**Kick-off: ride-on differential drive mobile base**

A college robotics lab needs a low mobile base with two independently driven wheels. Students will ride it, steer it by shifting their weight, and later build their own equipment on it. We will make 5 a year.

What it has to do:

- Carry 60 kg at up to 1.5 m/s. Riders step on one foot first, so 600 N can bear near any edge of the deck.
- Measure how heavy the load is and where it stands, and notice when the rider steps off.
- Detect a wall or a person ahead.
- Stop within 1.5 m from full speed, fully loaded, when it is switched off or loses power.
- Run for 1.2 h on one charge at a mean draw of 100 W.

Limits:

- Length up to 500 mm and width up to 700 mm, to fit the lab's storage bays.
- Deck no more than 200 mm above the floor, with at least 300 x 400 mm to stand on.
- Turn on the spot inside an 850 mm circle, the width of the lab's aisles.
- No more than 18 kg, so one person can lift it.

It works indoors on level, smooth, dry floors. The electrical system is 36 V nominal. It must charge from the lab's existing chargers: 42 V, 2 A, with a 5.5 x 2.1 mm DC plug.

Students will open it every term to measure, rewire and reprogram. The electronics must be reachable from above with hand tools, without unplugging anything to get in.

The maker is a small machining and sheet-metal workshop. It has no budget for moulds or casting dies, and one technician assembles each base at a bench, without welding.

**Design reasoning**

**1. What the brief means in forces**

I plan for a 17 kg base, so 77 kg moves. At 0.8 m/s² that takes 77 × 0.8 = 62 N, plus about 15 N of rolling drag at 2%. On a 100 mm wheel radius this is 7.7 N m, or 3.85 N m a wheel. A standing rider's centre of mass is about 1.1 m above the floor, so tipping matters more than strength.

**2. A deck between the wheels, with the axle near the rear**

A deck above 200 mm tyres would stand over 210 mm high and break the 200 mm limit. The deck therefore lies between them, with its top at 170 mm. The tyres then stand 30 mm above it, 20 mm from its edges, so each has a guard of 3 mm sheet on the side rail, over its top and inner side.

An axle in the middle with casters at both ends turns in a smaller circle. But a rigid frame then bridges any hollow in the floor and unloads the drive tyres. I put the axle 51 mm ahead of the deck's rear edge and two casters at the front. With the rider in the middle, each tyre keeps about 230 N. The deck's front corner sweeps a 756 mm circle.

**3. Keeping it upright**

- **Backwards.** The rider gives 588 N × 0.1265 m = 74 N m and the base about 11 N m to hold the nose down. It lifts at 85 / (60 × 1.1) = 1.3 m/s², so the controller allows 0.8. Two acetal skids have their toes 115 mm behind the axle, 4 mm above the floor, and land when the nose has risen 2°. At 8 mm they would let it rise 4°.
- **Sideways.** The front casters stand under the front posts, 198 mm from the middle, on steel mounts let into the floor's corners. At 90 mm, 600 N over a front sensor would rock the base about 3°, lift the far tyre and leave almost no margin against going over; at the very corner about 300 N would be enough. At 198 mm, 600 N at the very corner pulls with 600 N × 39 mm = 23 N m against 167 N × 242 mm = 40 N m of the base's own weight. Two more casters sit under the side rails, 1.5 mm clear of the floor, so they take no load from the tyres in normal running. They are a reserve, and land when a front caster fails or drops about 3 mm into a joint in the floor.
- **Caster load.** A step at the deck's front edge puts up to (600 × 304 + 11,000) / 280 = 690 N on one front caster, when it trails rearward. Casters for 60 kg (590 N) would be overloaded, so I choose a rating of 80 kg (785 N).

**4. A bolted frame**

A welded frame needs a fixture and welding. I use 30 x 30 slot-8 profile in 6063-T6: two side rails, four cross rails and four posts, joined with M8 screws, gussets and corner brackets. Students can bolt equipment to any free slot, with T-nuts that swing in from the front.

The upper rails are 40 x 20 x 3 mm angles. A foot on a rear corner of the deck puts about 670 N on the nearest post, which bends the rail with 670 × 60 mm = 40 N m. I estimate up to 160 MPa, close to the 170 MPa at which 6063-T6 may yield. The angles are therefore 6082-T6, for a margin of 250 / 160 = 1.56, and a proof load must confirm it.

**5. Motors inside the wheels**

Geared motors beside the wheels would take the room between the rails that battery and boards need. Direct-drive hub motors leave it free. Each gives 7 N m rated and 14 N m peak, against 3.85 N m needed. The limit of 143 rpm gives 1.5 m/s.

- **Bought:** 27-tooth stators, magnets, solid tyres, bearings and seals.
- **Made:** shell, cover and stator carrier turned from 6061-T6, a steel flux ring and a C45 axle. Ten wheels a year don't pay for casting dies.
- **Key:** 14 N m at 9 mm radius is 1.56 kN. Over 2.5 × 6 mm in the carrier that is 104 MPa, where 6061-T6 yields at about 240 MPa.
- **Bearings:** a 6003 and a 6001 share a worst tyre load of about 635 N, with a foot on the deck's edge beside the axle. That is far below their static ratings of 3.25 and 2.36 kN.
- **Encoder:** three Hall sensors and 15 pole pairs give 90 steps a turn, 7 mm of travel each.

**6. Holding a hollow axle from one side**

The leads leave through a 9 mm bore, so the axle is a tube with a flat. The 635 N acts 57 mm outside the clamp: 36 N m on a section modulus of about 318 mm³, or 114 MPa. Normalised C45 yields at about 305 MPa, so it carries a single step. Fatigue at the clamp's edge, where the flat ends in a sharp corner, must still be worked out.

Each axle lies in a milled block, under a 10 mm plate with four M8 screws. Both blocks straddle the same cross rail and bear against the rear posts, which sets the wheels in line and square.

**7. A deck that weighs its rider**

A handlebar or pedal would steer, but wouldn't show where a load stands. Four 100 kg load sensors carry the 12 mm plywood deck, at 205 x 402 mm centres. Stop screws set 0.5 mm above the upper rails take over at 125% of a sensor's rating, because a sensor gives 0.4 mm at 100%.

Sensors and leads stay on the frame. The deck lifts off after 16 screws with nothing to unplug.

**8. Power, stopping and wiring**

- **Battery:** 36 V × 4.4 Ah = 158 Wh. The brief needs 100 W × 1.2 h = 120 Wh.
- **Stop:** one pole of the toggle switch cuts the pack, the other the relay coils. Relays that are closed at rest then put resistors across the motor phases, so braking needs no supply.
- **Protection:** 30 A main fuse, and 3 A fuses for controller and charging.
- **Boards:** two drivers and the controller stand on an aluminium tray. The power board bridges two cross rails.
- **Leads:** the axles stand still, so no lead twists. Sensor leads are clipped to the upper rails. The right-hand ribbon loops out through the frame's open side, about 7 mm past the deck's edge, where it can snag; it needs a cover or a path inside.
- **Ahead:** an ultrasonic ranger on the front rail.

**Making**

- Profiles and angles: sawn, then drilled or tapped where needed.
- Deck and floor: routed plywood.
- Tray, switch plate, battery strap, wheel guards: laser-cut 5052 sheet; the strap and the guards are also bent.
- Sensor plates, axle clamps: laser-cut 6061, then machined.
- Caster clamps and mounts: laser-cut S355, drilled and zinc-plated; the mounts are also tapped.
- Axle blocks, skids: milled.
- Wheel parts: turned, with milling where needed.

**Assembly**

1. Build the wheels; lower each stator into its magnets under a press, which holds it on the axis.
2. Slide T-nuts into the profiles while their ends are open.
3. Join side and inner cross rails, then slide the end frames down over the M8 heads.
4. Fit the floor with its tray and boards, then skids, caster mounts and casters.
5. Push the axle blocks against the posts, screw them down, clamp the wheels, and fit their guards.
6. Fit ranger, charge socket, power board, switch plate and battery.
7. Fit the upper rails with sensors, plug in all leads, and lay on the deck.

For service, remove the deck. Four nuts then free the battery strap.

**Check against the brief**

| Target | Verdict |
|---|---|
| 60 kg | Met by calculation but for the deck, as below, and the axles' fatigue; proof load to be done |
| 1.5 m/s | Met |
| 600 N near any edge | Met by calculation for balance, upper rails, casters and axles, with the nose rising 2° near the rear edge; the deck's plywood grade must be set and its bending worked out; proof load to be done |
| Weight, its position, stepping off | To be tested with riders, as is steering by weight |
| Detecting what is ahead | To be tested |
| Stop within 1.5 m | Estimated at 1.2 m; to be tested, also in reverse |
| 1.2 h at 100 W, 36 V | Met by calculation, using 76% of the pack |
| Length 500 mm | Met: 437 mm with the front casters swung forward |
| Width 700 mm | Met: 611 mm |
| Deck height 200 mm | Met: 170 mm |
| Standing area 300 x 400 mm | Met: 355 x 450 mm |
| 850 mm circle | Met: 756 mm |
| 18 kg | Estimated at 17 kg, without a parking brake and thicker guards; to be weighed |
| Existing charger | Met: 10 cells × 4.2 V = 42 V, and 2 A through a 5.5 x 2.1 mm socket and a 3 A fuse |
| Access from above | Met |
| 5 a year without moulds, dies or welding | Met |

Weak spots of this design:

- A step close to the rear edge lifts the nose by 2°, onto the skids. Wearing off the 1.5 mm tread lowers their toes by 1.5 × 404 / 289 = 2.1 mm, which leaves 1.9 mm, so a trial must show that they still ride clear under a rider.
- At 0.8 m/s², a rider more than about 50 mm behind the middle lifts the nose onto the skids. The controller, which so far has only fixed limits, must therefore cut acceleration, and speed in reverse, the further back its sensors show the rider, and forward speed the further ahead, where a stop can tip the base over its front casters. Trials with a dummy load must set by how much.
- No friction brake holds the base at rest, so it is for level floors only. It can roll from under a first foot, so the controller holds the standing base with both motors, by up to 2 × 7 N m / 0.1 m = 140 N; trials with riders must show whether that is enough. Switched off, it still rolls, and nobody may step on. This stays open: it needs a parking brake, which isn't in the model yet.
- The wheel guards are no steps. 600 N above the middle of a tyre bends the guard's foot with 600 N × 57 mm = 34 N m, or about 345 MPa, where the sheet may yield at 160 MPa, and presses the guard onto the tyre. Feet must stay inboard, but nothing keeps them there. The foot therefore needs thicker sheet (5 mm would bring this bending to 124 MPa, but the leg stands ahead of the axle, so its twist must be added), and the guard's sag towards the tyre must be worked out.

The proof load, these trials and the open changes and sums hold up its release.

design.py (build123d, millimetres) builds the pieces and their assembly, and ends with product, the parts list, where each made piece names the folder of its shop programs. Its other words: bodies: what moves as one, the first standing still; joins: how the copies of a body hold; joints: a tree, each at 0 in the pose drawn; holds_by: the pair that keeps a setting, or hand, or load; rolls: how it runs on the floor; cables: drawn only; order: each copy with the way it comes from, and how far; show: about six seconds of the product at work; along: threaded on before the wire is fixed; carries: the load of its use; yearly: how many are made in a year; spec: the ratings, loads, sizes and flows of such a product; drives: what moves each axis; tools: tool points with their payload; tolerances: datums, sizes and fits that matter, by piece. Part 1 of 3:

FILE: design.py
"""Differential drive mobile base: a T-slot frame on two hub motors and four casters, under a deck that stands on four load sensors.

The origin lies on the floor under the middle of the drive axle. The front is +x, the left +y.
"""
import math

from build123d import *


# Frame: 30 x 30 T-slot profile, slot 8, core for M8, T-nuts M6
PROFILE, PROFILE_R = 30, 2
SLOT_W, SLOT_LIP, SLOT_INSIDE, SLOT_WALL, SLOT_DEPTH = 8.2, 2.2, 16.5, 5.2, 9
CORE_D, VOID_D, VOID_AT = 6.8, 4.2, 11.6
REAR_X, FRONT_X, SIDE_Y, FRAME_Z = -51, 304, 213, 50
POST_L, POST_HOLE_D, CORE_THREAD, CORE_TAP_L = 91, 8.5, 8, 24  # the hole lets a key reach the side rail's screw, whose head lies in the post's slot
MID_RAIL_X = 72
FRAME_L, MID_X = FRONT_X - REAR_X, (FRONT_X + REAR_X) / 2
RAIL_Y, INNER_Y = SIDE_Y - PROFILE / 2, SIDE_Y - PROFILE
RAIL_Z, RAIL_TOP, POST_TOP = FRAME_Z + PROFILE / 2, FRAME_Z + PROFILE, FRAME_Z + POST_L
REAR_RAIL_X, FRONT_RAIL_X = REAR_X + PROFILE / 2, FRONT_X - PROFILE / 2
SIDE_RAIL_L, CROSS_RAIL_L = FRAME_L - 2 * PROFILE, 2 * INNER_Y
ANGLE_W, ANGLE_H, ANGLE_T = 40, 20, 3  # the wall bears a whole step on one sensor
ANGLE_TOP = POST_TOP + ANGLE_T
GUSSET_L, GUSSET_W, GUSSET_LEG, GUSSET_STRUT, GUSSET_HOLE = 55, 20, 10, 33, 44
BRACKET_L, BRACKET_W, BRACKET_LEG, BRACKET_WEB, BRACKET_HOLE = 28, 20, 4, 2.5, 18
T_NUT_L, T_NUT_BALL_AT, T_NUT_BALL_D = 16, 5.5, 2.8
CLEAR = {3: 3.4, 4: 4.5, 6: 6.6, 8: 9}  # clearance holes
WASHER_T, WAVE_T = {4: 0.8, 6: 1.6}, 0.5

# Floor
FLOOR_T, FLOOR_INSET, FLOOR_CORNER = 4, 5, 4
FLOOR_Z = FRAME_Z - FLOOR_T
FLOOR_SIDE_SCREWS_X = (10, 120)
FLOOR_NOTCHES_X, FLOOR_NOTCH_D = (210, 225), 6

# Anti-tip skids behind the axle: they ride clear of the floor, and land when the nose has risen 2 degrees
SKID_Y, SKID_W, SKID_H, SKID_NOSE_X, SKID_KNEE_X, SKID_BEVEL = 120, 25, 22, 22, -55, 12
SKID_TOE_X, SKID_TOE_R, SKID_GAP, SKID_WEB, SKID_BORE_D = -115, 8, 4, 7, 13

# Deck and load sensors
DECK_W, DECK_T, DECK_TOP = 450, 12, 170
DECK_Z = DECK_TOP - DECK_T
SENSOR_SPAN_X, SENSOR_Y, SENSOR_PITCH = 205, 201, 30
SENSOR_W, SENSOR_T, SENSOR_R, SENSOR_BOSS_D, SENSOR_STUD_L = 28, 6, 6, 9, 10
SENSOR_STUD_HOLE_D = 5.5  # lets each sensor find its pocket in the deck
SENSOR_PLATE_W, SENSOR_PLATE_T, SENSOR_WINDOW = 39, 3, (23, 23)  # the window clears the sensor's tongue
DECK_POCKET, DECK_POCKET_PLAY, DECK_POCKET_LEAD, PLATE_POCKET, PLATE_POCKET_PLAY = 1.5, 0.4, 0.8, 1, 0.2  # the sensor's frame is clamped between two pockets
SENSOR_Z = DECK_Z + DECK_POCKET
SENSOR_PLATE_Z = SENSOR_Z - SENSOR_T + PLATE_POCKET - SENSOR_PLATE_T
STOP_AT, STOP_L, STOP_GAP = 16.5, 10, 0.5  # overload stops, set with a feeler gauge: a sensor gives 0.4 at its rated load
CLIP_W, CLIP_AT, CLIP_Y, SENSOR_LEAD_D, SENSOR_LEAD_Z = 13, 52, 183, 2, 3.2

# Casters: plate 33 x 46, holes 25 x 36, wheel 32
CASTER_PLATE, CASTER_PITCH, CASTER_PLATE_T = (33, 46), (25, 36), 2.5
CASTER_D, CASTER_W, CASTER_TRAIL, CASTER_PIN_D = 32, 14, 9, 5
FORK_W, FORK_T, FORK_CROWN_D, FORK_CROWN_Z, FORK_TOP = 20, 2, 27, 37, 41
SIDE_CASTER_X, CASTER_CLAMP_T = 177, 3
MOUNT_X, MOUNT_Y, MOUNT_EDGE, MOUNT_SCREWS, MOUNT_PLAY = 238, 148, 3, (250, 162), 0.5  # steel corners of the floor, which carry the front casters under the front posts
CASTER_PLATE_R = 4
SIDE_CASTER_RISE, CASTER_RECESS_PLAY = 1.5, 0.4  # the side casters are let into the floor: they leave the tyres their load, and land if a front caster drops

# Switch plate
PANEL_X, PANEL_W, PANEL_H, PANEL_T, PANEL_SCREW_PITCH = 129, 62, 70, 2, 31
TOGGLE_Z, TOGGLE_BUSH_D, TOGGLE_BUSH_L, TOGGLE_PIVOT, TOGGLE_LEVER_L, TOGGLE_THROW = 102, 12, 12, 8, 21, 13
TOGGLE_BODY, TOGGLE_TABS = (30, 18, 20), (18, 9)

# Hub motor, about its own axis: z = 0 in the middle of the tyre, +z outboard, +y up
TRACK, TYRE_R, TYRE_W, TREAD_BLOCKS, TREAD_DEPTH = 540, 100, 50, 26, 1.5
SHOULDER_R, RIM_R, RIM_Z, RIM_T = 84, 68.5, 23, 4
WELL_R, TYRE_STRETCH = 66.5, 0.025
FACE_Z, FACE_FLAT_R, FACE_R, FACE_EDGE_Z, FACE_FOOT_R, HUB_STEP = 35.5, 11, 54, 33.5, 61, 1
SPOKES, RECESS_Z, RECESS_R, RECESS_CORNER, CENTRE_RECESS_R = 5, 31, 53, 1.1, 8.5
WINDOW = [(-11, 10.5, RECESS_CORNER), (13.5, 43, 3), (1.5, 46.5, 12), (-18.5, 34, RECESS_CORNER)]  # x, y, corner radius
WEDGE_APEX, WEDGE_WAIST, WEDGE_ANGLES, WEDGE_NOSE_R = (-7.5, 9.5), (21, 27.5), (48.5, 65), 3
GROOVE_W, GROOVE_KNEE, GROOVE_END = 2.2, 91, (-20, 38)
HATCH_W, HATCH_DEPTH, HATCH_ANGLE = 1.5, 0.4, 12
HATCH = [(-8.5, 22, 6), (-7.8, 25.2, 9), (-7.1, 28.4, 12), (-6.4, 31.6, 15), (-4.7, 35, 16), (-1, 38.8, 13)]  # x, y, length
STACK_Z0, STACK_L, STATOR_R, STATOR_BORE_R, YOKE_R = -9, 25, 52, 30, 35
STACK_Z1 = STACK_Z0 + STACK_L
TEETH, TOOTH_W, SHOE_T, SLOT_MOUTH, COIL_R0, COIL_R1, COIL_END = 27, 5, 2.5, 2, 36, 48.5, 5
MAGNETS, MAGNET_T, MAGNET_ANGLE, AIR_GAP, BOND_LINE, RING_T = 30, 3, 11.95, 0.5, 0.03, 3  # the magnets lie edge to edge and space one another
RING_R0 = STATOR_R + AIR_GAP + MAGNET_T
RING_R1 = RING_R0 + RING_T
MOUTH_R = RING_R1 + 0.25  # the knurled ring passes the cover's seat without scoring it
RING_PRESS, CARRIER_PRESS, AXLE_PRESS, BEARING_PRESS, SPIGOT_PLAY = 0.1, 0.08, 0.04, 0.02, 0.03  # on the diameter
JOURNAL_PLAY = 0.01  # the bearings are tight in the turning shell and cover, and slide onto the standing axle
LEAD_IN = 0.5
SHELL_STEP_R, SHELL_FLOOR_Z, SHELL_BOSS_R, SHELL_RELIEF_R, SHELL_RELIEF_Z = 53.5, 26, 19, 11, 27
OUTER_BEARING, OUTER_BEARING_Z = (12, 28, 8), 17  # 6001
INNER_BEARING = (17, 35, 10)  # 6003
END_PLAY = 0.3  # between the axle's collar and the cover bearing's inner ring
INNER_BEARING_Z = -RIM_Z - END_PLAY - INNER_BEARING[2]
SEAL_D, SEAL_W = 28, 4  # shaft seal 17 x 28 x 4
COVER_T, COVER_SPIGOT_L, COVER_BOSS_Z, COVER_BOSS_R, COVER_CONE_R = 4, 3, -38, 22, 30
COVER_SCREWS, COVER_SCREW_R, COVER_TAP_L, COVER_DRILL_L, COVER_SINK_D = 6, 62.5, 10, 13, 9
CARRIER_Z0, CARRIER_Z1, CARRIER_RIM_R, CARRIER_LIP_R, CARRIER_LIP_T = -6, 10, 26.5, 32, 2
CARRIER_WINDOWS, CARRIER_WINDOW_R, CARRIER_WINDOW_W, CARRIER_WINDOW_ANGLE = 3, 20, 8, 60
AXLE_D, AXLE_FLAT, AXLE_END_Z, AXLE_COLLAR_D, AXLE_SEAT_D, AXLE_NECK_D = 16, 6.5, -98, 21, 18, 15
AXLE_BORE_D, AXLE_BORE_Z, AXLE_PORT_W, AXLE_PORT_L, AXLE_PORT_Z = 9, -12, 9, 13, -14.5
LINER_T, LINER_LIP, BUSH_L, BUSH_HEAD = 0.6, 1, 8, (14, 4)
AXLE_FLAT_Z = SIDE_Y - TRACK / 2
KEY_W, KEY_L, KEY_DEPTH, KEY_TOP = 6, 12, 3.5, 11.8  # DIN 6885 A 6 x 6 x 12
KEY_Z = (CARRIER_Z0 + CARRIER_Z1) / 2
HALL_R, HALL_ANGLES, HALL_BODY, HALL_LEAD_PITCH, HALL_HOLE_D = 51, (-40, 0, 40), (4, 1.5, 3), 1.27, 0.75
HALL_BOARD_R0, HALL_BOARD_R1, HALL_BOARD_ANGLE, HALL_PADS_Y = 39, 55, 100, 44
INSULATOR_T, INSULATOR_ANGLE, INSULATOR_WINDOW = 2, 90, (19, 4)  # the window holds the lead's solder joints 1 clear of the coils
HALL_BOARD_Z = STACK_Z0 - COIL_END - INSULATOR_T

# Wheel guards: foot, wall and roof, bent from one sheet
GUARD_L, GUARD_T, GUARD_Y, GUARD_EDGE_Y, GUARD_ROOF_Z, GUARD_CORNER = 188, 3, 228, 300, 206, 12
GUARD_LEG_X, GUARD_LEG_Z, GUARD_SCREWS_X = 28, 126, (42, 80)  # the leg stands ahead of the axle

# Axle blocks, measured inboard from the frame's side
BLOCK_W = -2 * (REAR_X + PROFILE)  # its rear face bears on post and rear rail
BLOCK_L, BLOCK_H, BLOCK_FLOOR, BLOCK_BORE_D = 70, 19, 5, 11
SADDLE_W, SADDLE_AT, SADDLE_H = PROFILE + 0.2, 37, 3  # both blocks straddle one cross rail, which holds the axles in line
BLOCK_SCREWS_AT, CLAMP_SCREWS_AT, CLAMP_PITCH = (PROFILE / 2, 39, 61), (8, 31), 27
CLAMP_W, CLAMP_L, CLAMP_T = 41, 39, 10

# Tray and what it carries
TRAY_X, TRAY_L, TRAY_W, TRAY_T, TRAY_R = 180, 176, 344, 2, 8
TRAY_TOP = FRAME_Z + TRAY_T
TRAY_SCREWS = [(x, y) for x in (125, 252) for y in (-165, 165)] + [(195, -35), (195, 35)]
CLINCH_HOLE_D, STANDOFF_D, STANDOFF_L, STUD_L = 5.4, 4.2, 6, 12
BATTERY_X, BATTERY, BATTERY_R = 141, (90, 136, 58), 9
STRAP_W, STRAP_T, STRAP_R, STRAP_FOOT, STRAP_PLAY, STRAP_HOLES, STRAP_WINDOW = 50, 1.5, 1.5, 16, 0.7, (30, 79), (14, 34)
STRAP_TAB_W, STRAP_TAB_L = 30, 19
FOAM, FOAM_GAP, FOAM_Y = (46, 24, 6), 4.2, 51  # under and over the pack, squeezed by 30%, next to the strap's legs
FUSE_AT, BUS_AT, EAR_PITCH, EAR_W, EAR_T = (245, -15), (235, 70), 56, 24, 4
FUSE, FUSE_HOLDER, FUSE_SUNK = (5.2, 19.2, 17), (18, 38, 18), 7  # ATO blade fuse
BUS_H, BUS_ROWS, BUS_WAYS, BUS_PITCH = 20, 12, 5, 7.5
BRANCH_FUSES_AT, FUSE_TABS = [(232, 122), (232, 148)], 30  # for the controller and the charge socket
CHARGE_Y, CHARGE_L, CHARGE_PITCH, CHARGE_SLOT_AT, JACK_Z, JACK_HOLE_D, JACK_L = 78, 52, 36, 11, 12, 8.2, 13  # DC socket 5.5 x 2.1 in the open rear
INLET_AT, INLET_PITCH, INLET_W, INLET_H = (208, 0), 32, 12, 10
BOARD_T, BOARD_R, BOARD_HOLE_D = 1.6, 3, 3.2
BOARD_Z = FRAME_Z + STANDOFF_L
DRIVER, DRIVER_HOLES, DRIVER_X, DRIVER_Y = (100, 70), (92, 62), 146, 123
GAP_PAD, GAP_PAD_AT = (56, 26, 4.5), (12, 6)
CONTROLLER, CONTROLLER_HOLES, CONTROLLER_AT = (64, 104), (56, 72), (233, -106)
POWER_BOARD, POWER_BOARD_HOLES, BOARD_SPACER_L = (88, 116), (MID_RAIL_X, 66), 10  # it bridges the two inner cross rails
SONAR_BOARD, SONAR_BOARD_AT, SONAR_SCREWS_Y = (32, 90), (284, 27), (3, 65)
SONAR_AT, SONAR_PCB, SONAR_STAND, SONAR_CAN_D, SONAR_CAN_L, SONAR_CAN_PITCH = (291, 35), (45, 20), 5, 16, 12.5, 26  # HC-SR04

# Plugs: length, width and height of the socket, and the height when mated
PLUGS = {"XT60": (15.6, 8.2, 9, 19), "MR60": (22, 8.4, 9, 19), "IDC14": (25.4, 8.9, 9, 15),
         **{f"XH{poles}": (2.5 * poles + 2.4, 5.8, 7, 10) for poles in (2, 3, 4, 5)}}
PLUG_WALL, PLUG_FLOOR, PLUG_GRIP = 0.8, 2, 0.04
POWER_PINS = {"XT60": (2, 7.2, 4.5), "MR60": (3, 7, 3.8)}  # count, pitch, hole
# Sockets on the boards: kind, x, y, turn
DRIVER_SOCKETS = {"J1": ("XT60", -29, 28, 0), "J2": ("MR60", 12, 28, 0), "J3": ("XH5", 27, -30, 0), "J4": ("IDC14", -8, -29, 0)}
CONTROLLER_SOCKETS = {"J1": ("XH2", -27, 24, 90), "J2": ("IDC14", -8, -45, 0), "J3": ("IDC14", -8, 45, 0), "J4": ("XH4", 27, 24, 90),
                      **{f"J{5 + k}": ("XH3", 27, -25 + 12 * k, 90) for k in range(4)}, "J11": ("XH3", -27, 11, 90)}
POWER_SOCKETS = {"J1": ("XT60", 36, -11, 270), "J2": ("XT60", 36, 11, 90), "J3": ("MR60", 24, -44, 90), "J4": ("MR60", 24, 44, 90),
                 "J5": ("XH2", -38, -18, 90), "J6": ("XH3", -38, -6, 90)}
SONAR_SOCKETS = {"J1": ("XH4", -12, 0, 270)}

UP, DOWN = (Align.CENTER, Align.CENTER, Align.MIN), (Align.CENTER, Align.CENTER, Align.MAX)
SIDES = (-1, 1)  # right, left


def polar(r, angle):
    return r * math.cos(math.radians(angle)), r * math.sin(math.radians(angle))


def outline(points):
    """A flat face through (x, y) or (x, y, corner radius)."""
    with BuildSketch(mode=Mode.PRIVATE) as sketch:
        with BuildLine():
            Polyline(*[p[:2] for p in points], close=True)
        make_face()
        for x, y, radius in (p for p in points if len(p) == 3):
            fillet(sketch.vertices().sort_by_distance((x, y))[0], radius)
    face = sketch.face()
    return face if face.normal_at().Z > 0 else -face


def turned(points):
    """The section (radius, z) of a round piece, ready to revolve about z."""
    return Plane.XZ * outline(points)


def sector(r0, r1, angle):
    """A part of a ring, lying evenly about +y."""
    with BuildSketch(mode=Mode.PRIVATE) as sketch:
        Circle(r1)
        Circle(r0, mode=Mode.SUBTRACT)
        add(outline([(0, 0), polar(2 * r1, 90 - angle / 2), polar(2 * r1, 90 + angle / 2)]), mode=Mode.INTERSECT)
    return sketch.face()


# ---------------------------------------------------------------- frame

def profile_outline():
    """The corners of the T-slot profile's section."""
    half, floor = PROFILE / 2, SLOT_INSIDE / 2 - (SLOT_DEPTH - SLOT_WALL)
    flank = [(half, SLOT_W / 2), (half - SLOT_LIP, SLOT_W / 2), (half - SLOT_LIP, SLOT_INSIDE / 2), (half - SLOT_WALL, SLOT_INSIDE / 2), (half - SLOT_DEPTH, floor)]
    side = [(x, -y) for x, y in flank] + flank[::-1] + [(half, half, PROFILE_R)]
    return [(c * x - s * y, s * x + c * y, *r) for c, s in ((1, 0), (0, 1), (-1, 0), (0, -1)) for x, y, *r in side]


def profile_section():
    with BuildSketch(mode=Mode.PRIVATE) as section:
        add(outline(profile_outline()))
        Circle(CORE_D / 2, mode=Mode.SUBTRACT)
        with GridLocations(2 * VOID_AT, 2 * VOID_AT, 2, 2):
            Circle(VOID_D / 2, mode=Mode.SUBTRACT)
    return section.face()


def make_side_rail():
    with BuildPart() as rail:
        extrude(profile_section(), SIDE_RAIL_L)
        with Locations((0, 0, 0), (0, 0, SIDE_RAIL_L - CORE_TAP_L)):
            Cylinder(CORE_THREAD / 2, CORE_TAP_L, align=UP, mode=Mode.SUBTRACT)
    return rail.part


def make_cross_rail():
    with BuildPart() as rail:
        extrude(profile_section(), CROSS_RAIL_L)
    return rail.part


def make_post():
    with BuildPart() as post:
        extrude(profile_section(), POST_L)
        with Locations((0, 0, POST_L)):
            Cylinder(CORE_THREAD / 2, CORE_TAP_L, align=DOWN, mode=Mode.SUBTRACT)
        with Locations((0, 0, PROFILE / 2)):
            Cylinder(POST_HOLE_D / 2, 2 * PROFILE, rotation=(0, 90, 0), mode=Mode.SUBTRACT)
    return post.part


def angle_section():
    """Stock angle, lying on its wide leg with the heel on the x axis."""
    return Plane.YZ * outline([(0, 0), (ANGLE_W, 0), (ANGLE_W, ANGLE_T), (ANGLE_T, ANGLE_T), (ANGLE_T, ANGLE_H), (0, ANGLE_H)])


def upper_rail_holes():
    """x, distance from the heel, diameter: two for the posts, two for the load sensors' studs."""
    heel = SIDE_Y + ANGLE_T
    return [(s * x, heel - y, d) for s in SIDES for x, y, d in (((FRAME_L - PROFILE) / 2, RAIL_Y, CLEAR[8]), (SENSOR_SPAN_X / 2, SENSOR_Y, SENSOR_STUD_HOLE_D))]


def make_upper_rail():
    with BuildPart() as rail:
        extrude(angle_section(), FRAME_L / 2, both=True)
        for x, y, d in upper_rail_holes():
            with Locations((x, y)):
                Hole(d / 2)
    return rail.part


def make_charge_bracket():
    with BuildPart() as bracket:
        extrude(angle_section(), CHARGE_L / 2, both=True)
        with Locations(*[(s * CHARGE_PITCH / 2, CHARGE_SLOT_AT) for s in SIDES]):
            Hole(CLEAR[6] / 2)
        with Locations((0, 0, JACK_Z)):
            Cylinder(JACK_HOLE_D / 2, 2 * ANGLE_T, rotation=(90, 0, 0), mode=Mode.SUBTRACT)
    return bracket.part


def make_gusset():
    """Extruded gusset bracket for the 30 series, with a window and a screw port."""
    long, leg, strut = GUSSET_L, GUSSET_LEG, GUSSET_STRUT
    with BuildPart() as gusset:
        with BuildSketch(Plane.XZ):
            add(outline([(0, 0), (long, 0), (long, leg, 1), (strut, leg), (leg, strut), (leg, long, 1), (0, long)]))
            add(outline([(6, 6), (31, 6, 1), (6, 31, 1)]), mode=Mode.SUBTRACT)
            add(outline([(5, 5), (14, 5), (14, 10), (10, 14), (5, 14)]))
            with Locations((13, 13)):
                Circle(4.3)
                Circle(2.1, mode=Mode.SUBTRACT)
                Rectangle(5, 2.4, rotation=45, align=(Align.MIN, Align.CENTER), mode=Mode.SUBTRACT)
        extrude(amount=GUSSET_W / 2, both=True)
        with Locations(Pos(GUSSET_HOLE, 0, 0), Location((0, 0, GUSSET_HOLE), (0, 90, 0))):
            Cylinder(CLEAR[6] / 2, leg, align=UP, mode=Mode.SUBTRACT)
    return gusset.part


def make_corner_bracket():
    long, leg = BRACKET_L, BRACKET_LEG
    with BuildPart() as bracket:
        extrude(Plane.XZ * outline([(0, 0), (long, 0), (long, leg), (leg, long), (0, long)]), BRACKET_W / 2, both=True)
        with Locations((leg, 0, leg)):
            Box(long, BRACKET_W - 2 * BRACKET_WEB, long, align=(Align.MIN, Align.CENTER, Align.MIN), mode=Mode.SUBTRACT)
        with Locations(Pos(BRACKET_HOLE, 0, 0), Location((0, 0, BRACKET_HOLE), (0, 90, 0))):
            Cylinder(CLEAR[6] / 2, leg, align=UP, mode=Mode.SUBTRACT)
    return bracket.part


def make_t_nut():
    """Nut M6 for slot 8; its sprung ball presses on the slot's floor and keeps it where it is put. z = 0 is the profile's face, x runs along the slot."""
    flank = [(3.9, -0.5), (3.9, -SLOT_LIP), (7.75, -SLOT_LIP), (7.75, -4.7), (5.25, -7.2)]
    with BuildPart() as nut:
        extrude(Plane.YZ * outline(flank + [(-y, z) for y, z in flank[::-1]]), T_NUT_L / 2, both=True)
        Hole(3)
        with Locations((T_NUT_BALL_AT, 0, T_NUT_BALL_D / 2 - SLOT_DEPTH)):
            Cylinder(T_NUT_BALL_D / 2 + 0.3, 1.2)
            Sphere(T_NUT_BALL_D / 2)
    return nut.part


def floor_holes():
    """x, y, diameter: for the rails, the skids, the tray, and those caster screws that pass inside the rails."""
    casters = [p.position for p in caster_screw_seats if abs(p.position.Y) < SIDE_Y and p.position.X < FRONT_X]
    return [(f.position.X, f.position.Y, CLEAR[6]) for _, f in floor_fixings + skid_fixings] + [(x, y, CLEAR[4]) for x, y in TRAY_SCREWS] + [(p.X, p.Y, CLEAR[4]) for p in casters]


def caster_recess():
    with BuildSketch(mode=Mode.PRIVATE) as recess:
        RectangleRounded(*(size + CASTER_RECESS_PLAY for size in CASTER_PLATE), CASTER_PLATE_R + CASTER_RECESS_PLAY / 2)
    return recess.face()


def make_floor():
    with BuildPart() as floor:
        with BuildSketch() as plan:
            with Locations((MID_X, 0)):
                Rectangle(FRAME_L - 2 * FLOOR_INSET, 2 * SIDE_Y)
            chamfer(plan.vertices(), FLOOR_CORNER)
            for s in SIDES:  # room for the front casters' mounts
                add(mount_corner(s, MOUNT_PLAY), mode=Mode.SUBTRACT)
            with Locations(*[(x, -SIDE_Y) for x in FLOOR_NOTCHES_X]):
                Circle(FLOOR_NOTCH_D / 2, mode=Mode.SUBTRACT)
            for x, y, d in floor_holes():
                with Locations((x, y)):
                    Circle(d / 2, mode=Mode.SUBTRACT)
        extrude(amount=FLOOR_T)
        with BuildSketch(), Locations(*SIDE_CASTERS):
            add(caster_recess())
        extrude(amount=SIDE_CASTER_RISE, mode=Mode.SUBTRACT)
    return floor.part


def mount_corner(s, play=0, *corner):
    """The L that a front caster's mount takes from the floor, under side rail, post and front rail."""
    x0, x1 = (FRONT_RAIL_X + k * (CASTER_PLATE[1] / 2 + play) for k in SIDES)
    x, y, inner, y1 = MOUNT_X - play, MOUNT_Y - play, INNER_Y - play, SIDE_Y + MOUNT_EDGE + play
    points = [(x1, y1, *corner), (x, y1, *corner), (x, inner, *corner), (x0, inner), (x0, y, *corner), (x1, y, *corner)]
    return outline([(px, s * py, *rest) for px, py, *rest in points])


def make_caster_mount():
    """Drawn for the left, with tapped holes for the caster; the right one lies upside down."""
    with BuildPart() as mount:
        with BuildSketch():
            add(mount_corner(1, 0, CASTER_PLATE_R))
            for places, d in ((mount_screw_seats, 4), (faces(mount_fixings), CLEAR[6])):
                with Locations(*[(p.position.X, p.position.Y) for p in places if p.position.Y > 0]):
                    Circle(d / 2, mode=Mode.SUBTRACT)
        extrude(amount=FLOOR_T)
    return mount.part


def make_wheel_guard(s):
    """The foot stands on the side rail at z = 0, the wall between deck and tyre; s is the guard's side."""
    t, wall, foot, roof = GUARD_T, GUARD_Y, INNER_Y + 2, GUARD_ROOF_Z - RAIL_TOP
    section = [(foot, 0), (wall + t, 0, 2 * t), (wall + t, roof, t), (GUARD_EDGE_Y, roof), (GUARD_EDGE_Y, roof + t), (wall, roof + t, 2 * t), (wall, t, t), (foot, t)]
    with BuildPart() as guard:
        extrude(Plane.YZ * outline([(s * y, *rest) for y, *rest in section]), GUARD_L / 2, both=True)
        fillet(guard.edges().filter_by(Axis.Z).group_by(Axis.Y)[-1 if s > 0 else 0], GUARD_CORNER)
        with Locations((GUARD_LEG_X, 0, GUARD_LEG_Z - RAIL_TOP)):  # room for the axle
            Box(GUARD_L, 2 * TRACK, GUARD_LEG_Z, align=(Align.MAX, Align.CENTER, Align.MAX), mode=Mode.SUBTRACT)
        with Locations(*[(x, s * RAIL_Y, 0) for x in GUARD_SCREWS_X]):
            Cylinder(CLEAR[6] / 2, 3 * t, mode=Mode.SUBTRACT)
    return guard.part


def make_skid():
    """Drawn lying on its side: x as on the frame, y up from the floor. It runs under both rear cross rails."""
    belly, toe = FLOOR_Z - SKID_H, SKID_TOE_X - SKID_TOE_R
    with BuildPart() as skid:
        with BuildSketch():
            add(outline([(SKID_NOSE_X, FLOOR_Z, 1), (REAR_X, FLOOR_Z, 20), (toe, SKID_GAP + 2 * SKID_TOE_R, 6), (toe, SKID_GAP, SKID_TOE_R), (toe + 3 * SKID_TOE_R, SKID_GAP, 20),
                         (SKID_KNEE_X, belly, 20), (SKID_NOSE_X - SKID_BEVEL, belly, 3), (SKID_NOSE_X, belly + SKID_BEVEL, 3)]))
        extrude(amount=SKID_W / 2, both=True)
        with Locations(*[Location((x, belly, 0), (90, 0, 0)) for x in SKID_RAILS_X]):
            CounterBoreHole(CLEAR[6] / 2, SKID_BORE_D / 2, SKID_H - SKID_WEB)
    return skid.part


def make_switch_plate():
    with BuildPart() as plate:
        with BuildSketch():
            RectangleRounded(PANEL_W, PANEL_H, 1, align=(Align.CENTER, Align.MIN))
            with Locations((0, TOGGLE_Z - FRAME_Z)):
                Circle(TOGGLE_BUSH_D / 2 + 0.15, mode=Mode.SUBTRACT)
            with Locations(*[(s * PANEL_SCREW_PITCH / 2, PROFILE / 2) for s in SIDES]):
                Circle(CLEAR[6] / 2, mode=Mode.SUBTRACT)
        extrude(amount=PANEL_T)
    return plate.part


def make_toggle_switch():
    """z = 0 is the back of the panel; the bush is M12 x 1."""
    with BuildPart() as switch:
        Box(*TOGGLE_BODY, align=DOWN)
        fillet(switch.edges().filter_by(Axis.Z), 2)
        Cylinder(TOGGLE_BUSH_D / 2, TOGGLE_BUSH_L, align=UP)
        with Locations((0, 0, TOGGLE_BUSH_L)):
            Cylinder(3.3, TOGGLE_BUSH_L - TOGGLE_PIVOT + 3.3, align=DOWN, mode=Mode.SUBTRACT)
        with Locations((0, 0, -TOGGLE_BODY[2])), GridLocations(*TOGGLE_TABS, 2, 2):
            Box(0.8, 6.3, 8, align=DOWN)  # two 6.3 tabs for each pole
    return switch.part


def make_toggle_lever():
    with BuildPart() as lever:
        revolve(turned([(0, 0), (2.3, 0), (2.3, 6), (3, TOGGLE_LEVER_L, 2.4), (0, TOGGLE_LEVER_L)]), Axis.Z)
        Sphere(3.25)
    return lever.part


# ---------------------------------------------------------------- deck

def sensor_pocket(play):
    with BuildSketch(mode=Mode.PRIVATE) as pocket:
        RectangleRounded(SENSOR_W + play, SENSOR_W + play, SENSOR_R + play / 2)
    return pocket.face()


def make_deck():
    with BuildPart() as deck:
        with BuildSketch():
            Rectangle(FRAME_L, DECK_W)
            with GridLocations(SENSOR_SPAN_X, 2 * SENSOR_Y, 2, 2), GridLocations(SENSOR_PITCH, SENSOR_PITCH, 2, 2):
                Circle(CLEAR[3] / 2, mode=Mode.SUBTRACT)
        extrude(amount=DECK_T)
        with BuildSketch(), GridLocations(SENSOR_SPAN_X, 2 * SENSOR_Y, 2, 2):
            add(sensor_pocket(DECK_POCKET_PLAY))
        extrude(amount=DECK_POCKET, mode=Mode.SUBTRACT)
        mouths = [wire for wire in deck.faces().sort_by(Axis.Z)[0].inner_wires() if len(wire.edges()) > 1]
        chamfer([edge for wire in mouths for edge in wire.edges()], DECK_POCKET_LEAD)
    return deck.part


def make_load_sensor():
    """Its frame bears on the deck at z = 0; the gauged tongue stands on the upper rail through bridge, boss and stud."""
    with BuildPart() as sensor:
        with BuildSketch():
            RectangleRounded(SENSOR_W, SENSOR_W, SENSOR_R)
        extrude(amount=-SENSOR_T)
        with BuildSketch():
            RectangleRounded(SENSOR_W - 5, SENSOR_W - 5, SENSOR_R - 2.5)
        extrude(amount=-2, mode=Mode.SUBTRACT)
        with BuildSketch():
            RectangleRounded(SENSOR_W - 6, SENSOR_W - 6, 3)
            RectangleRounded(SENSOR_W - 9, SENSOR_W - 9, 1.5, mode=Mode.SUBTRACT)
            Rectangle(8, SENSOR_W, align=(Align.CENTER, Align.MIN), mode=Mode.SUBTRACT)
        extrude(amount=-SENSOR_T, mode=Mode.SUBTRACT)
        with Locations(*[(s * 6.5, 0, -SENSOR_T) for s in SIDES]):
            Cylinder(2.5, 1, align=DOWN)
        with BuildSketch(Plane.XY.offset(-SENSOR_T - 1)):
            SlotOverall(20, 10)
        extrude(amount=-2)
        with Locations((0, 0, ANGLE_TOP - SENSOR_Z)):
            Cylinder(SENSOR_BOSS_D / 2, SENSOR_Z - ANGLE_TOP - SENSOR_T - 2, align=UP)
            Cylinder(2, SENSOR_STUD_L, align=DOWN)
    return sensor.part


def make_sensor_plate():
    """Its pocket holds a sensor; four clinched standoffs take the deck's screws, and two tapped holes the overload stops."""
    with BuildPart() as plate:
        with BuildSketch():
            RectangleRounded(SENSOR_PLATE_W, SENSOR_PLATE_W, 4)
            RectangleRounded(*SENSOR_WINDOW, 3, mode=Mode.SUBTRACT)
            with GridLocations(SENSOR_PITCH, SENSOR_PITCH, 2, 2):
                Circle(STANDOFF_D / 2, mode=Mode.SUBTRACT)
            with GridLocations(2 * STOP_AT, 0, 2, 1):
                Circle(1.5, mode=Mode.SUBTRACT)
        extrude(amount=SENSOR_PLATE_T)
        extrude(Pos(0, 0, SENSOR_PLATE_T) * sensor_pocket(PLATE_POCKET_PLAY), -PLATE_POCKET, mode=Mode.SUBTRACT)
    return plate.part


def make_cable_clip():
    """Sticks to the upper rail at z = 0 and grips a sensor's lead, which runs along y."""
    with BuildPart() as clip:
        Box(CLIP_W, CLIP_W, 1.5, align=DOWN)
        Box(3 * SENSOR_LEAD_D, CLIP_W / 2, SENSOR_LEAD_Z + SENSOR_LEAD_D, align=DOWN)
        with Locations((0, 0, -SENSOR_LEAD_Z)):
            Cylinder(SENSOR_LEAD_D / 2, CLIP_W, rotation=(90, 0, 0), mode=Mode.SUBTRACT)
    return clip.part


# ---------------------------------------------------------------- casters, standing on z = 0 and trailing toward -x

def make_caster_clamp():
    with BuildPart() as clamp:
        with BuildSketch():
            RectangleRounded(*CASTER_PLATE, 3)
            with GridLocations(*CASTER_PITCH, 2, 2):
                Circle(CLEAR[4] / 2, mode=Mode.SUBTRACT)
        extrude(amount=CASTER_CLAMP_T)
    return clamp.part


def make_caster_plate():
    under = FLOOR_Z - CASTER_PLATE_T
    with BuildPart() as plate:
        with BuildSketch(Plane.XY.offset(under)):
            RectangleRounded(*CASTER_PLATE, CASTER_PLATE_R)
            with GridLocations(*CASTER_PITCH, 2, 2):
                Circle(CLEAR[4] / 2, mode=Mode.SUBTRACT)
        extrude(amount=CASTER_PLATE_T)
        race, head = FORK_TOP + 0.05, FORK_CROWN_Z - 0.05  # ball race and king pin
        revolve(turned([(0, under), (13, under), (13, race, 1), (3, race), (3, head), (6, head), (6, head - 1.5, 1), (0, head - 1.5)]), Axis.Z)
    return plate.part


def make_caster_fork():
    reach, axle = FORK_CROWN_D / 2 - 0.5, CASTER_D / 2
    with BuildPart() as fork:
        with BuildSketch():
            with Locations((reach - 25, 0)):
                SlotOverall(50, FORK_W)
                SlotOverall(50 - 2 * FORK_T, FORK_W - 2 * FORK_T, mode=Mode.SUBTRACT)
        extrude(amount=FORK_CROWN_Z + 1)
        side = outline([(-reach, FORK_TOP), (-reach, axle - 11.5, 4), (reach + 1, FORK_CROWN_Z), (reach + 1, FORK_TOP)])
        extrude(Plane.XZ * side, FORK_W, both=True, mode=Mode.INTERSECT)
        revolve(turned([(3.05, FORK_CROWN_Z), (FORK_CROWN_D / 2, FORK_CROWN_Z), (FORK_CROWN_D / 2, FORK_TOP, 1.5), (3.05, FORK_TOP)]), Axis.Z)
        with Locations(Location((-CASTER_TRAIL, 0, axle), (90, 0, 0))):  # the wheel's rivet
            Cylinder(CASTER_PIN_D / 2, FORK_W)
            with Locations(*[(0, 0, s * FORK_W / 2) for s in SIDES]):
                Cylinder(3.3, 2)
            with Locations(*[(0, 0, s * (FORK_W / 2 + 1)) for s in SIDES]):
                Cylinder(1.2, 1.6, mode=Mode.SUBTRACT)
    return fork.part


def make_caster_wheel():
    r, half, hub = CASTER_D / 2, CASTER_W / 2, FORK_W / 2 - FORK_T - 0.2
    side = [(CASTER_PIN_D / 2 + 0.05, hub), (4.5, hub), (4.5, half - 1.5), (9.5, half - 1.5), (10.5, half), (r, half, 3)]
    with BuildPart() as wheel:
        revolve(turned(side + [(x, -z, *c) for x, z, *c in side[::-1]]), Axis.Z)
    return wheel.part


# ---------------------------------------------------------------- hub motor

def make_tyre():
    """Solid; its bore is moulded under size and stretches into the shell's knurled well."""
    half, bead, pitch = TYRE_W / 2, RIM_Z - RIM_T, 360 / TREAD_BLOCKS
    bore, lip = (r * (1 - TYRE_STRETCH) for r in (WELL_R, RIM_R))
    with BuildSketch() as section:
        with BuildLine():
            Polyline((bore, 0), (bore, bead), (lip, bead), (lip, RIM_Z - 0.5))
            ThreePointArc((lip, RIM_Z - 0.5), (77, half - 0.5), (SHOULDER_R, half - 0.8))
            Line((SHOULDER_R, half - 0.8), (SHOULDER_R + 0.5, half))
            ThreePointArc((SHOULDER_R + 0.5, half), (93, 19.5), (98, 10.5))
            mirror(about=Plane.XZ)
            ThreePointArc((98, 10.5), (TYRE_R, 0), (98, -10.5))
        make_face()
    with BuildSketch() as cross_groove:
        with BuildLine():
            ThreePointArc((SHOULDER_R + 0.5, half - 1), (93 - TREAD_DEPTH, 18.5), (98 - TREAD_DEPTH, 9.5))
            Polyline((98 - TREAD_DEPTH, 9.5), (TYRE_R + 2, 9.5), (TYRE_R + 2, half + 1), (SHOULDER_R + 0.5, half + 1), (SHOULDER_R + 0.5, half - 1))
        make_face()
    with BuildPart() as pattern:  # the grooves of one block
        extrude(Rot(0, 0, pitch / 2) * (Plane.XZ * cross_groove.face()), 0.7, both=True)
        zigzag = outline([(-12.3, 9), (0, 4), (12.3, 9), (12.3, 11), (0, 6), (-12.3, 11)])
        extrude(Plane.YZ.offset(98.5 - 2 * TREAD_DEPTH) * zigzag, 6)
        sipe = outline([(-6, -1.8), (-2, -1.4), (0, 0.8), (2, -1.4), (6, -1.8), (6, -0.8), (2.5, -0.4), (0, 2.3), (-2.5, -0.4), (-6, -0.8)])
        extrude(Plane((95.8, 0, 13), x_dir=(0, -1, 0), z_dir=(polar(1, 25)[0], 0, polar(1, 25)[1])) * sipe, 3)
    with BuildPart() as tyre:
        revolve(Plane.XZ * section.face(), Axis.Z)
        for s in SIDES:
            revolve(turned([(92.6, s * 17.9), (93.3, s * 17), (96, s * 19), (95.3, s * 19.9)]), Axis.Z, mode=Mode.SUBTRACT)
        for flip in (0, 180):
            with PolarLocations(0, TREAD_BLOCKS, start_angle=-pitch / 2 + 4):
                add(Rot(flip, 0, 0) * pattern.part, mode=Mode.SUBTRACT)
    return tyre.part


def window_outline():
    return outline(WINDOW)


def wedge_outline():
    """The wedge between two windows, with the groove that runs from it round the window."""
    tip, heel = (polar(RECESS_R, a) for a in WEDGE_ANGLES)
    middle = RECESS_R - GROOVE_W / 2
    with BuildSketch(mode=Mode.PRIVATE) as wedge:
        with BuildLine():
            Polyline(heel, WEDGE_APEX, WEDGE_WAIST, tip)
            RadiusArc(tip, heel, -RECESS_R)
        make_face()
        add(sector(RECESS_R - GROOVE_W, RECESS_R, GROOVE_KNEE - WEDGE_ANGLES[1] + 4).rotate(Axis.Z, (GROOVE_KNEE + WEDGE_ANGLES[1] - 4) / 2 - 90))
        knee = Vector(polar(middle, GROOVE_KNEE))
        SlotCenterPoint((knee + Vector(GROOVE_END)) / 2, GROOVE_END, GROOVE_W)
        for corner, radius in ((WEDGE_APEX, RECESS_CORNER), (tip, RECESS_CORNER), (WEDGE_WAIST, 30), (polar(RECESS_R - GROOVE_W, WEDGE_ANGLES[1]), WEDGE_NOSE_R)):
            fillet(wedge.vertices().sort_by_distance(corner)[0], radius)
    return wedge.face()


def shell_outside():
    """Radius and z, from the inboard flange round the tyre's well to the middle of the face."""
    c, bead = LEAD_IN, RIM_Z - RIM_T
    return [(RIM_R - c, -RIM_Z), (RIM_R, -RIM_Z + c), (RIM_R, -bead), (WELL_R, -bead), (WELL_R, bead), (RIM_R, bead), (RIM_R, RIM_Z - 1), (RIM_R - 1, RIM_Z),
            (FACE_FOOT_R, RIM_Z + 0.5), (FACE_R, FACE_EDGE_Z), (FACE_FLAT_R + HUB_STEP, FACE_Z - HUB_STEP), (FACE_FLAT_R, FACE_Z), (0, FACE_Z)]


def shell_inside():
    """Radius and z, from the mouth to the bottom of the bearing's seat."""
    c, seat, top = LEAD_IN, (OUTER_BEARING[1] - BEARING_PRESS) / 2, OUTER_BEARING_Z
    return [(MOUTH_R + c, -RIM_Z), (MOUTH_R, -RIM_Z + c), (MOUTH_R, STACK_Z0 - 2 * c), (RING_R1, STACK_Z0), (RING_R1, STACK_Z1),
            (SHELL_STEP_R, STACK_Z1), (SHELL_STEP_R, top), (seat + c, top), (seat, top + c),
            (seat, top + OUTER_BEARING[2]), (SHELL_RELIEF_R, top + OUTER_BEARING[2]), (SHELL_RELIEF_R, SHELL_RELIEF_Z), (0, SHELL_RELIEF_Z)]


def make_rotor_shell():
    with BuildPart() as shell:
        revolve(turned(shell_outside() + shell_inside()[::-1]), Axis.Z)
        with BuildSketch(Plane.XY.offset(OUTER_BEARING_Z)):  # room for the coils
            Circle(SHELL_STEP_R)
            Circle(SHELL_BOSS_R, mode=Mode.SUBTRACT)
        extrude(amount=SHELL_FLOOR_Z - OUTER_BEARING_Z, mode=Mode.SUBTRACT)
        with BuildSketch(Plane.XY.offset(RECESS_Z)):
            Circle(CENTRE_RECESS_R)
            with PolarLocations(0, SPOKES):
                add([window_outline(), wedge_outline()])
        extrude(amount=FACE_Z - RECESS_Z + 1, mode=Mode.SUBTRACT)
        with BuildSketch(Plane.XY.offset(RECESS_Z)):
            for x, y, length in HATCH:
                with PolarLocations(0, SPOKES), Locations((x, y)):
                    SlotOverall(length, HATCH_W, rotation=HATCH_ANGLE)
        extrude(amount=-HATCH_DEPTH, mode=Mode.SUBTRACT)
        with Locations((0, 0, -RIM_Z)), PolarLocations(COVER_SCREW_R, COVER_SCREWS):
            Cylinder(2, COVER_TAP_L, align=UP, mode=Mode.SUBTRACT)
            Cylinder(1.65, COVER_DRILL_L, align=UP, mode=Mode.SUBTRACT)
    return shell.part


def cover_inside():
    """Radius and z, from the spigot's lip through the bearing's seat to the seal's."""
    c, seat, lip = LEAD_IN, (INNER_BEARING[1] - BEARING_PRESS) / 2, -RIM_Z + COVER_SPIGOT_L
    return [(RING_R0, lip), (RING_R0, -RIM_Z), (seat + c, -RIM_Z), (seat, -RIM_Z - c), (seat, INNER_BEARING_Z), (SEAL_D / 2, INNER_BEARING_Z),
            (SEAL_D / 2, COVER_BOSS_Z + c), (SEAL_D / 2 + c, COVER_BOSS_Z)]


def cover_outside():
    """Radius and z, from the boss over the flange to the spigot's lip."""
    c, spigot, lip, back = LEAD_IN, MOUTH_R - SPIGOT_PLAY / 2, -RIM_Z + COVER_SPIGOT_L, -RIM_Z - COVER_T
    return [(COVER_BOSS_R, COVER_BOSS_Z), (COVER_CONE_R, back), (RIM_R - c, back), (RIM_R, back + c), (RIM_R, -RIM_Z), (spigot, -RIM_Z), (spigot, lip - c), (spigot - c, lip)]


def make_motor_cover():
    with BuildPart() as cover:
        revolve(turned(cover_inside() + cover_outside()), Axis.Z)
        with Locations(Location((0, 0, -RIM_Z - COVER_T), (180, 0, 0))), PolarLocations(COVER_SCREW_R, COVER_SCREWS):
            CounterSinkHole(CLEAR[4] / 2, COVER_SINK_D / 2, COVER_T, 90)
    return cover.part


def make_flux_ring():
    r, c = RING_R1 + RING_PRESS / 2, LEAD_IN
    with BuildPart() as ring:
        revolve(turned([(RING_R0, 0), (r - c, 0), (r, c), (r, STACK_L - c), (r - c, STACK_L), (RING_R0, STACK_L)]), Axis.Z)
    return ring.part


def make_magnet():
    """Magnetised radially, and bought in two kinds that alternate: one turns its north pole to the stator, the other its south pole."""
    with BuildPart() as magnet:
        extrude(sector(RING_R0 - MAGNET_T, RING_R0 - BOND_LINE, MAGNET_ANGLE), STACK_L)
    return magnet.part


FIRST_TOOTH = 90 + 180 / TEETH  # a slot stands at the top, under the middle Hall sensor


def make_stator_core():
    with BuildPart() as core:
        with BuildSketch(Plane.XY.offset(STACK_Z0)):
            Circle(STATOR_R)
            Circle(STATOR_R - SHOE_T, mode=Mode.SUBTRACT)
            with PolarLocations(STATOR_R, TEETH, 90):
                Rectangle(4 * SHOE_T, SLOT_MOUTH, mode=Mode.SUBTRACT)
            with PolarLocations((YOKE_R + STATOR_R - SHOE_T) / 2, TEETH, FIRST_TOOTH):
                Rectangle(STATOR_R - SHOE_T - YOKE_R + 1, TOOTH_W)
            Circle(YOKE_R)
            Circle(STATOR_BORE_R, mode=Mode.SUBTRACT)
        extrude(amount=STACK_L)
        chamfer(core.edges().filter_by(GeomType.CIRCLE).group_by(SortBy.RADIUS)[0], LEAD_IN)
        with Locations(*[Rot(0, 0, a) * Pos(0, HALL_R + 0.5, STACK_Z0) for a in HALL_ANGLES]):
            Box(HALL_BODY[0] + 0.2, HALL_BODY[1] + 1, HALL_BODY[2], align=UP, mode=Mode.SUBTRACT)
    return core.part


def make_stator_winding():
    """27 coils, and the ring of wires that links them into three phases."""
    with BuildPart() as coil:
        for r in (COIL_R0, COIL_R1):
            with BuildSketch(Plane.YZ.offset(r)), Locations((0, STACK_Z0 + STACK_L / 2)):
                RectangleRounded(2 * r * math.tan(math.pi / TEETH) - 0.4, STACK_L + 2 * COIL_END, 3)
        loft()
        with Locations((0, 0, STACK_Z0)):
            Box(2 * STATOR_R, TOOTH_W, STACK_L, align=UP, mode=Mode.SUBTRACT)
    with BuildPart() as winding:
        with PolarLocations(0, TEETH, FIRST_TOOTH):
            add(coil.part)
        with BuildSketch(Plane.XY.offset(STACK_Z0 - 1)):
            Circle(COIL_R0 + 1.5)
            Circle(COIL_R0 - 3, mode=Mode.SUBTRACT)
        extrude(amount=-3)
    return winding.part


def carrier_outside():
    r, c, top = STATOR_BORE_R + CARRIER_PRESS / 2, LEAD_IN, STACK_Z1 + CARRIER_LIP_T
    return [(r - c, CARRIER_Z0), (r, CARRIER_Z0 + c), (r, STACK_Z1), (CARRIER_LIP_R, STACK_Z1), (CARRIER_LIP_R, top)]


def carrier_inside():
    r, c = AXLE_SEAT_D / 2, LEAD_IN
    return [(CARRIER_RIM_R, STACK_Z1 + CARRIER_LIP_T), (CARRIER_RIM_R, CARRIER_Z1), (r, CARRIER_Z1), (r, CARRIER_Z0 + c), (r + c, CARRIER_Z0)]


def carrier_window():
    """The window opposite the keyway."""
    with BuildSketch(mode=Mode.PRIVATE) as window:
        SlotArc(Edge.make_circle(CARRIER_WINDOW_R, start_angle=180 - CARRIER_WINDOW_ANGLE / 2, end_angle=180 + CARRIER_WINDOW_ANGLE / 2), CARRIER_WINDOW_W)
    return window.face()


def make_stator_carrier():
    with BuildPart() as carrier:
        revolve(turned(carrier_outside() + carrier_inside()), Axis.Z)
        with BuildSketch(Plane.XY.offset(CARRIER_Z0)):
            Rectangle(KEY_TOP, KEY_W, align=(Align.MIN, Align.CENTER))
            with PolarLocations(0, CARRIER_WINDOWS):
                add(carrier_window())
        extrude(amount=CARRIER_Z1 - CARRIER_Z0, mode=Mode.SUBTRACT)
    return carrier.part


def axle_steps():
    """Diameter, from and to, from the inboard end: clamp, 6003 and seal, collar, carrier, neck, 6001."""
    ends = [AXLE_END_Z, COVER_BOSS_Z - 1, -RIM_Z, CARRIER_Z0, CARRIER_Z1, OUTER_BEARING_Z, OUTER_BEARING_Z + OUTER_BEARING[2] + LEAD_IN]
    return list(zip((AXLE_D, INNER_BEARING[0] - JOURNAL_PLAY, AXLE_COLLAR_D, AXLE_SEAT_D + AXLE_PRESS, AXLE_NECK_D, OUTER_BEARING[0] - JOURNAL_PLAY), ends, ends[1:]))


def without_slivers(points):
    return [p for k, p in enumerate(points) if not k or math.dist(p, points[k - 1]) > 0.05]


def axle_outside():
    """Radius and z; each step leads in from its free side."""
    points, c = [], LEAD_IN
    for d, z0, z1 in axle_steps():
        r = d / 2
        points += [(r, z0), (r, z1)] if d == AXLE_COLLAR_D else [(r - c, z0), (r, z0 + c), (r, z1)] if z1 < 0 else [(r, z0), (r, z1 - c), (r - c, z1)]
    return without_slivers(points)


def make_axle():
    bore, top = AXLE_BORE_D / 2, axle_steps()[-1][2]
    point = AXLE_BORE_Z + bore / math.tan(math.radians(70))
    with BuildPart() as axle:
        revolve(turned(axle_outside() + [(0, top), (0, point), (bore, AXLE_BORE_Z), (bore, AXLE_END_Z + LEAD_IN), (bore + LEAD_IN, AXLE_END_Z)]), Axis.Z)
        with Locations((0, AXLE_FLAT, AXLE_FLAT_Z)):
            Box(AXLE_D, AXLE_D, AXLE_FLAT_Z - AXLE_END_Z, align=(Align.CENTER, Align.MIN, Align.MAX), mode=Mode.SUBTRACT)
        with BuildSketch(Plane.ZX.offset(AXLE_SEAT_D / 2 - KEY_DEPTH)), Locations((KEY_Z, 0)):
            SlotOverall(KEY_L, KEY_W)
        extrude(amount=KEY_W, mode=Mode.SUBTRACT)
        with BuildSketch(Plane.ZX), Locations((AXLE_PORT_Z, 0)):  # the leads' way out of the bore
            SlotOverall(AXLE_PORT_L, AXLE_PORT_W)
        extrude(amount=AXLE_COLLAR_D, mode=Mode.SUBTRACT)
    return axle.part


def make_port_grommet():
    """Lines the axle's port; its lip lies on the collar."""
    collar = AXLE_COLLAR_D / 2
    with BuildPart() as grommet:
        with BuildSketch(Plane.ZX), Locations((AXLE_PORT_Z, 0)):
            SlotOverall(AXLE_PORT_L + 2 * LINER_LIP, AXLE_PORT_W + 2 * LINER_LIP)
        extrude(amount=AXLE_COLLAR_D)
        Cylinder(collar, 2 * RIM_Z, mode=Mode.SUBTRACT)
        with BuildSketch(Plane.ZX.offset(AXLE_BORE_D / 2)), Locations((AXLE_PORT_Z, 0)):
            SlotOverall(AXLE_PORT_L, AXLE_PORT_W)
        extrude(amount=collar)
        Cylinder(collar + LINER_T, 2 * RIM_Z, mode=Mode.INTERSECT)
        with BuildSketch(Plane.ZX), Locations((AXLE_PORT_Z, 0)):
            SlotOverall(AXLE_PORT_L - 2 * LINER_T, AXLE_PORT_W - 2 * LINER_T)
        extrude(amount=AXLE_COLLAR_D, mode=Mode.SUBTRACT)
    return grommet.part


def make_cable_bush():
    """Where the leads leave the axle; z = 0 is the axle's end."""
    inside, (head, high) = AXLE_BORE_D / 2 - LINER_T, BUSH_HEAD
    with BuildPart() as bush:
        revolve(turned([(inside, -high, 1), (head / 2, -high, 1), (head / 2, 0), (AXLE_BORE_D / 2 + 0.15, 0), (AXLE_BORE_D / 2 + 0.15, BUSH_L), (inside, BUSH_L)]), Axis.Z)
    return bush.part


def make_key():
    with BuildPart() as key:
        with BuildSketch(Plane.ZX):
            SlotOverall(KEY_L, KEY_W)
        extrude(amount=KEY_W)
    return key.part


def make_bearing_ring(size, outer):
    bore, outside, width = size
    track = (bore + 0.32 * (outside - bore)) / 2
    with BuildPart() as ring:
        with BuildSketch():
            Circle(outside / 2 if outer else track)
            Circle(track + 0.2 if outer else bore / 2, mode=Mode.SUBTRACT)
        extrude(amount=width)
        chamfer(ring.edges().filter_by(GeomType.CIRCLE).group_by(SortBy.RADIUS)[-1 if outer else 0], 0.3)
    return ring.part


def make_shaft_seal():
    lip, r = INNER_BEARING[0] / 2, SEAL_D / 2 + 0.1
    with BuildPart() as seal:
        revolve(turned([(lip + 1, 0), (r, 0), (r, SEAL_W), (r - 1.5, SEAL_W), (r - 1.5, 1.5), (lip + 2, 1.5), (lip + 1.5, SEAL_W - 0.5), (lip, SEAL_W - 1), (lip, SEAL_W - 1.5)]), Axis.Z)
    return seal.part

def make_hall_board():
    with BuildPart() as board:
        with BuildSketch():
            add(sector(HALL_BOARD_R0, HALL_BOARD_R1, HALL_BOARD_ANGLE))
            with Locations(*[Rot(0, 0, a) * Pos(0, HALL_R) for a in HALL_ANGLES]), GridLocations(HALL_LEAD_PITCH, 0, 3, 1):
                Circle(HALL_HOLE_D / 2, mode=Mode.SUBTRACT)
        extrude(amount=BOARD_T)
    return board.part


def make_hall_insulator():
    """Lies between the coils' ends and the Hall board."""
    with BuildPart() as insulator:
        with BuildSketch():
            add(sector(HALL_BOARD_R0, COIL_R1 + 0.5, INSULATOR_ANGLE))
            with Locations((0, HALL_PADS_Y)):
                SlotOverall(*INSULATOR_WINDOW, mode=Mode.SUBTRACT)
        extrude(amount=INSULATOR_T)
    return insulator.part


def make_hall_sensor():
    with BuildPart() as sensor:
        Box(*HALL_BODY, align=UP)
        with GridLocations(HALL_LEAD_PITCH, 0, 3, 1):
            Box(0.45, 0.4, STACK_Z0 - HALL_BOARD_Z + BOARD_T + 0.8, align=DOWN)
    return sensor.part


def make_axle_block():
    """The outer face lies on y = 0, the underside on z = 0."""
    with BuildPart() as block:
        Box(BLOCK_W, BLOCK_L, BLOCK_H, align=(Align.CENTER, Align.MIN, Align.MIN))
        with Locations((0, SADDLE_AT)):
            Box(BLOCK_W, BLOCK_L - SADDLE_AT, SADDLE_H, align=(Align.CENTER, Align.MIN, Align.MAX))
            Box(SADDLE_W, BLOCK_L - SADDLE_AT, SADDLE_H, align=(Align.CENTER, Align.MIN, Align.MAX), mode=Mode.SUBTRACT)
        chamfer(block.edges().filter_by(Axis.Z).group_by(SortBy.LENGTH)[-1] + block.edges().filter_by(Axis.Z).group_by(Axis.Y)[0], 1)
        with Locations((0, BLOCK_L / 2, TYRE_R - RAIL_TOP)):
            Cylinder(AXLE_D / 2, BLOCK_L, rotation=(90, 0, 0), mode=Mode.SUBTRACT)
        with Locations(*[(0, y, BLOCK_H) for y in BLOCK_SCREWS_AT]):
            CounterBoreHole(CLEAR[6] / 2, BLOCK_BORE_D / 2, BLOCK_H - BLOCK_FLOOR)
        with Locations(*[(s * CLAMP_PITCH / 2, y, BLOCK_H) for s in SIDES for y in CLAMP_SCREWS_AT]):
            Hole(4)
    return block.part


def make_axle_clamp():
    with BuildPart() as clamp:
        with BuildSketch():
            RectangleRounded(CLAMP_W, CLAMP_L, 2, align=(Align.CENTER, Align.MIN))
            with Locations(*[(s * CLAMP_PITCH / 2, y) for s in SIDES for y in CLAMP_SCREWS_AT]):
                Circle(CLEAR[8] / 2, mode=Mode.SUBTRACT)
        extrude(amount=CLAMP_T)
    return clamp.part


# ---------------------------------------------------------------- tray and electrics

def make_tray():
    with BuildPart() as tray:
        with BuildSketch():
            with Locations((TRAY_X, 0)):
                RectangleRounded(TRAY_L, TRAY_W, TRAY_R)
            for places, d in ((tray_nut_seats, CLINCH_HOLE_D), (standoff_seats, STANDOFF_D), (stud_seats, 4)):
                with Locations(*[(p.position.X, p.position.Y) for p in places]):
                    Circle(d / 2, mode=Mode.SUBTRACT)
        extrude(amount=TRAY_T)
    return tray.part


STRAP_TAB_INSIDE, STRAP_INSIDE, STRAP_H = BATTERY[0] / 2 + STRAP_PLAY, BATTERY[1] / 2 + STRAP_PLAY, BATTERY[2] + 2 * FOAM_GAP
STRAP_WINDOWS = [(x, y) for x in (-11, 11) for y in (-21, 21)]


def make_battery_strap():
    y, t, r, end = STRAP_INSIDE, STRAP_T, STRAP_R, STRAP_INSIDE + STRAP_T + STRAP_FOOT
    half = [(y, STRAP_H, r), (y, 0, r + t), (end, 0), (end, t), (y + t, t, r), (y + t, STRAP_H + t, r + t)]
    x, low = STRAP_TAB_INSIDE, STRAP_H + t - STRAP_TAB_L
    tab = [(x, STRAP_H, r), (x, low), (x + t, low), (x + t, STRAP_H + t, r + t)]
    with BuildPart() as strap:
        extrude(Plane.YZ * outline(half + [(-u, *rest) for u, *rest in half[::-1]]), STRAP_W / 2, both=True)
        extrude(Plane.XZ * outline(tab + [(-u, *rest) for u, *rest in tab[::-1]]), STRAP_TAB_W / 2, both=True)
        with BuildSketch():
            with GridLocations(STRAP_HOLES[0], 2 * STRAP_HOLES[1], 2, 2):
                Circle(CLEAR[4] / 2)
            with Locations(*STRAP_WINDOWS):
                RectangleRounded(*STRAP_WINDOW, 3)
        extrude(amount=STRAP_H + t, mode=Mode.SUBTRACT)
    return strap.part


def make_battery_pad():
    with BuildPart() as pad:
        with BuildSketch():
            RectangleRounded(*FOAM[:2], 3)
        extrude(amount=FOAM[2])
    return pad.part


def make_battery():
    with BuildPart() as pack:
        Box(*BATTERY, align=UP)
        fillet(pack.edges().filter_by(Axis.Y), BATTERY_R)
        fillet(pack.faces().filter_by(Plane.XZ).edges(), 3)
    return pack.part


def make_gap_pad():
    with BuildPart() as pad:
        Box(*GAP_PAD, align=UP)
    return pad.part


def ears(width=EAR_W, pitch=EAR_PITCH):
    """The foot of a socket, fuse holder or distribution block, for two M4 studs."""
    with BuildSketch(mode=Mode.PRIVATE) as foot:
        RectangleRounded(width, pitch + 12, 4)
        with GridLocations(0, pitch, 1, 2):
            Circle(CLEAR[4] / 2, mode=Mode.SUBTRACT)
    return foot.face()
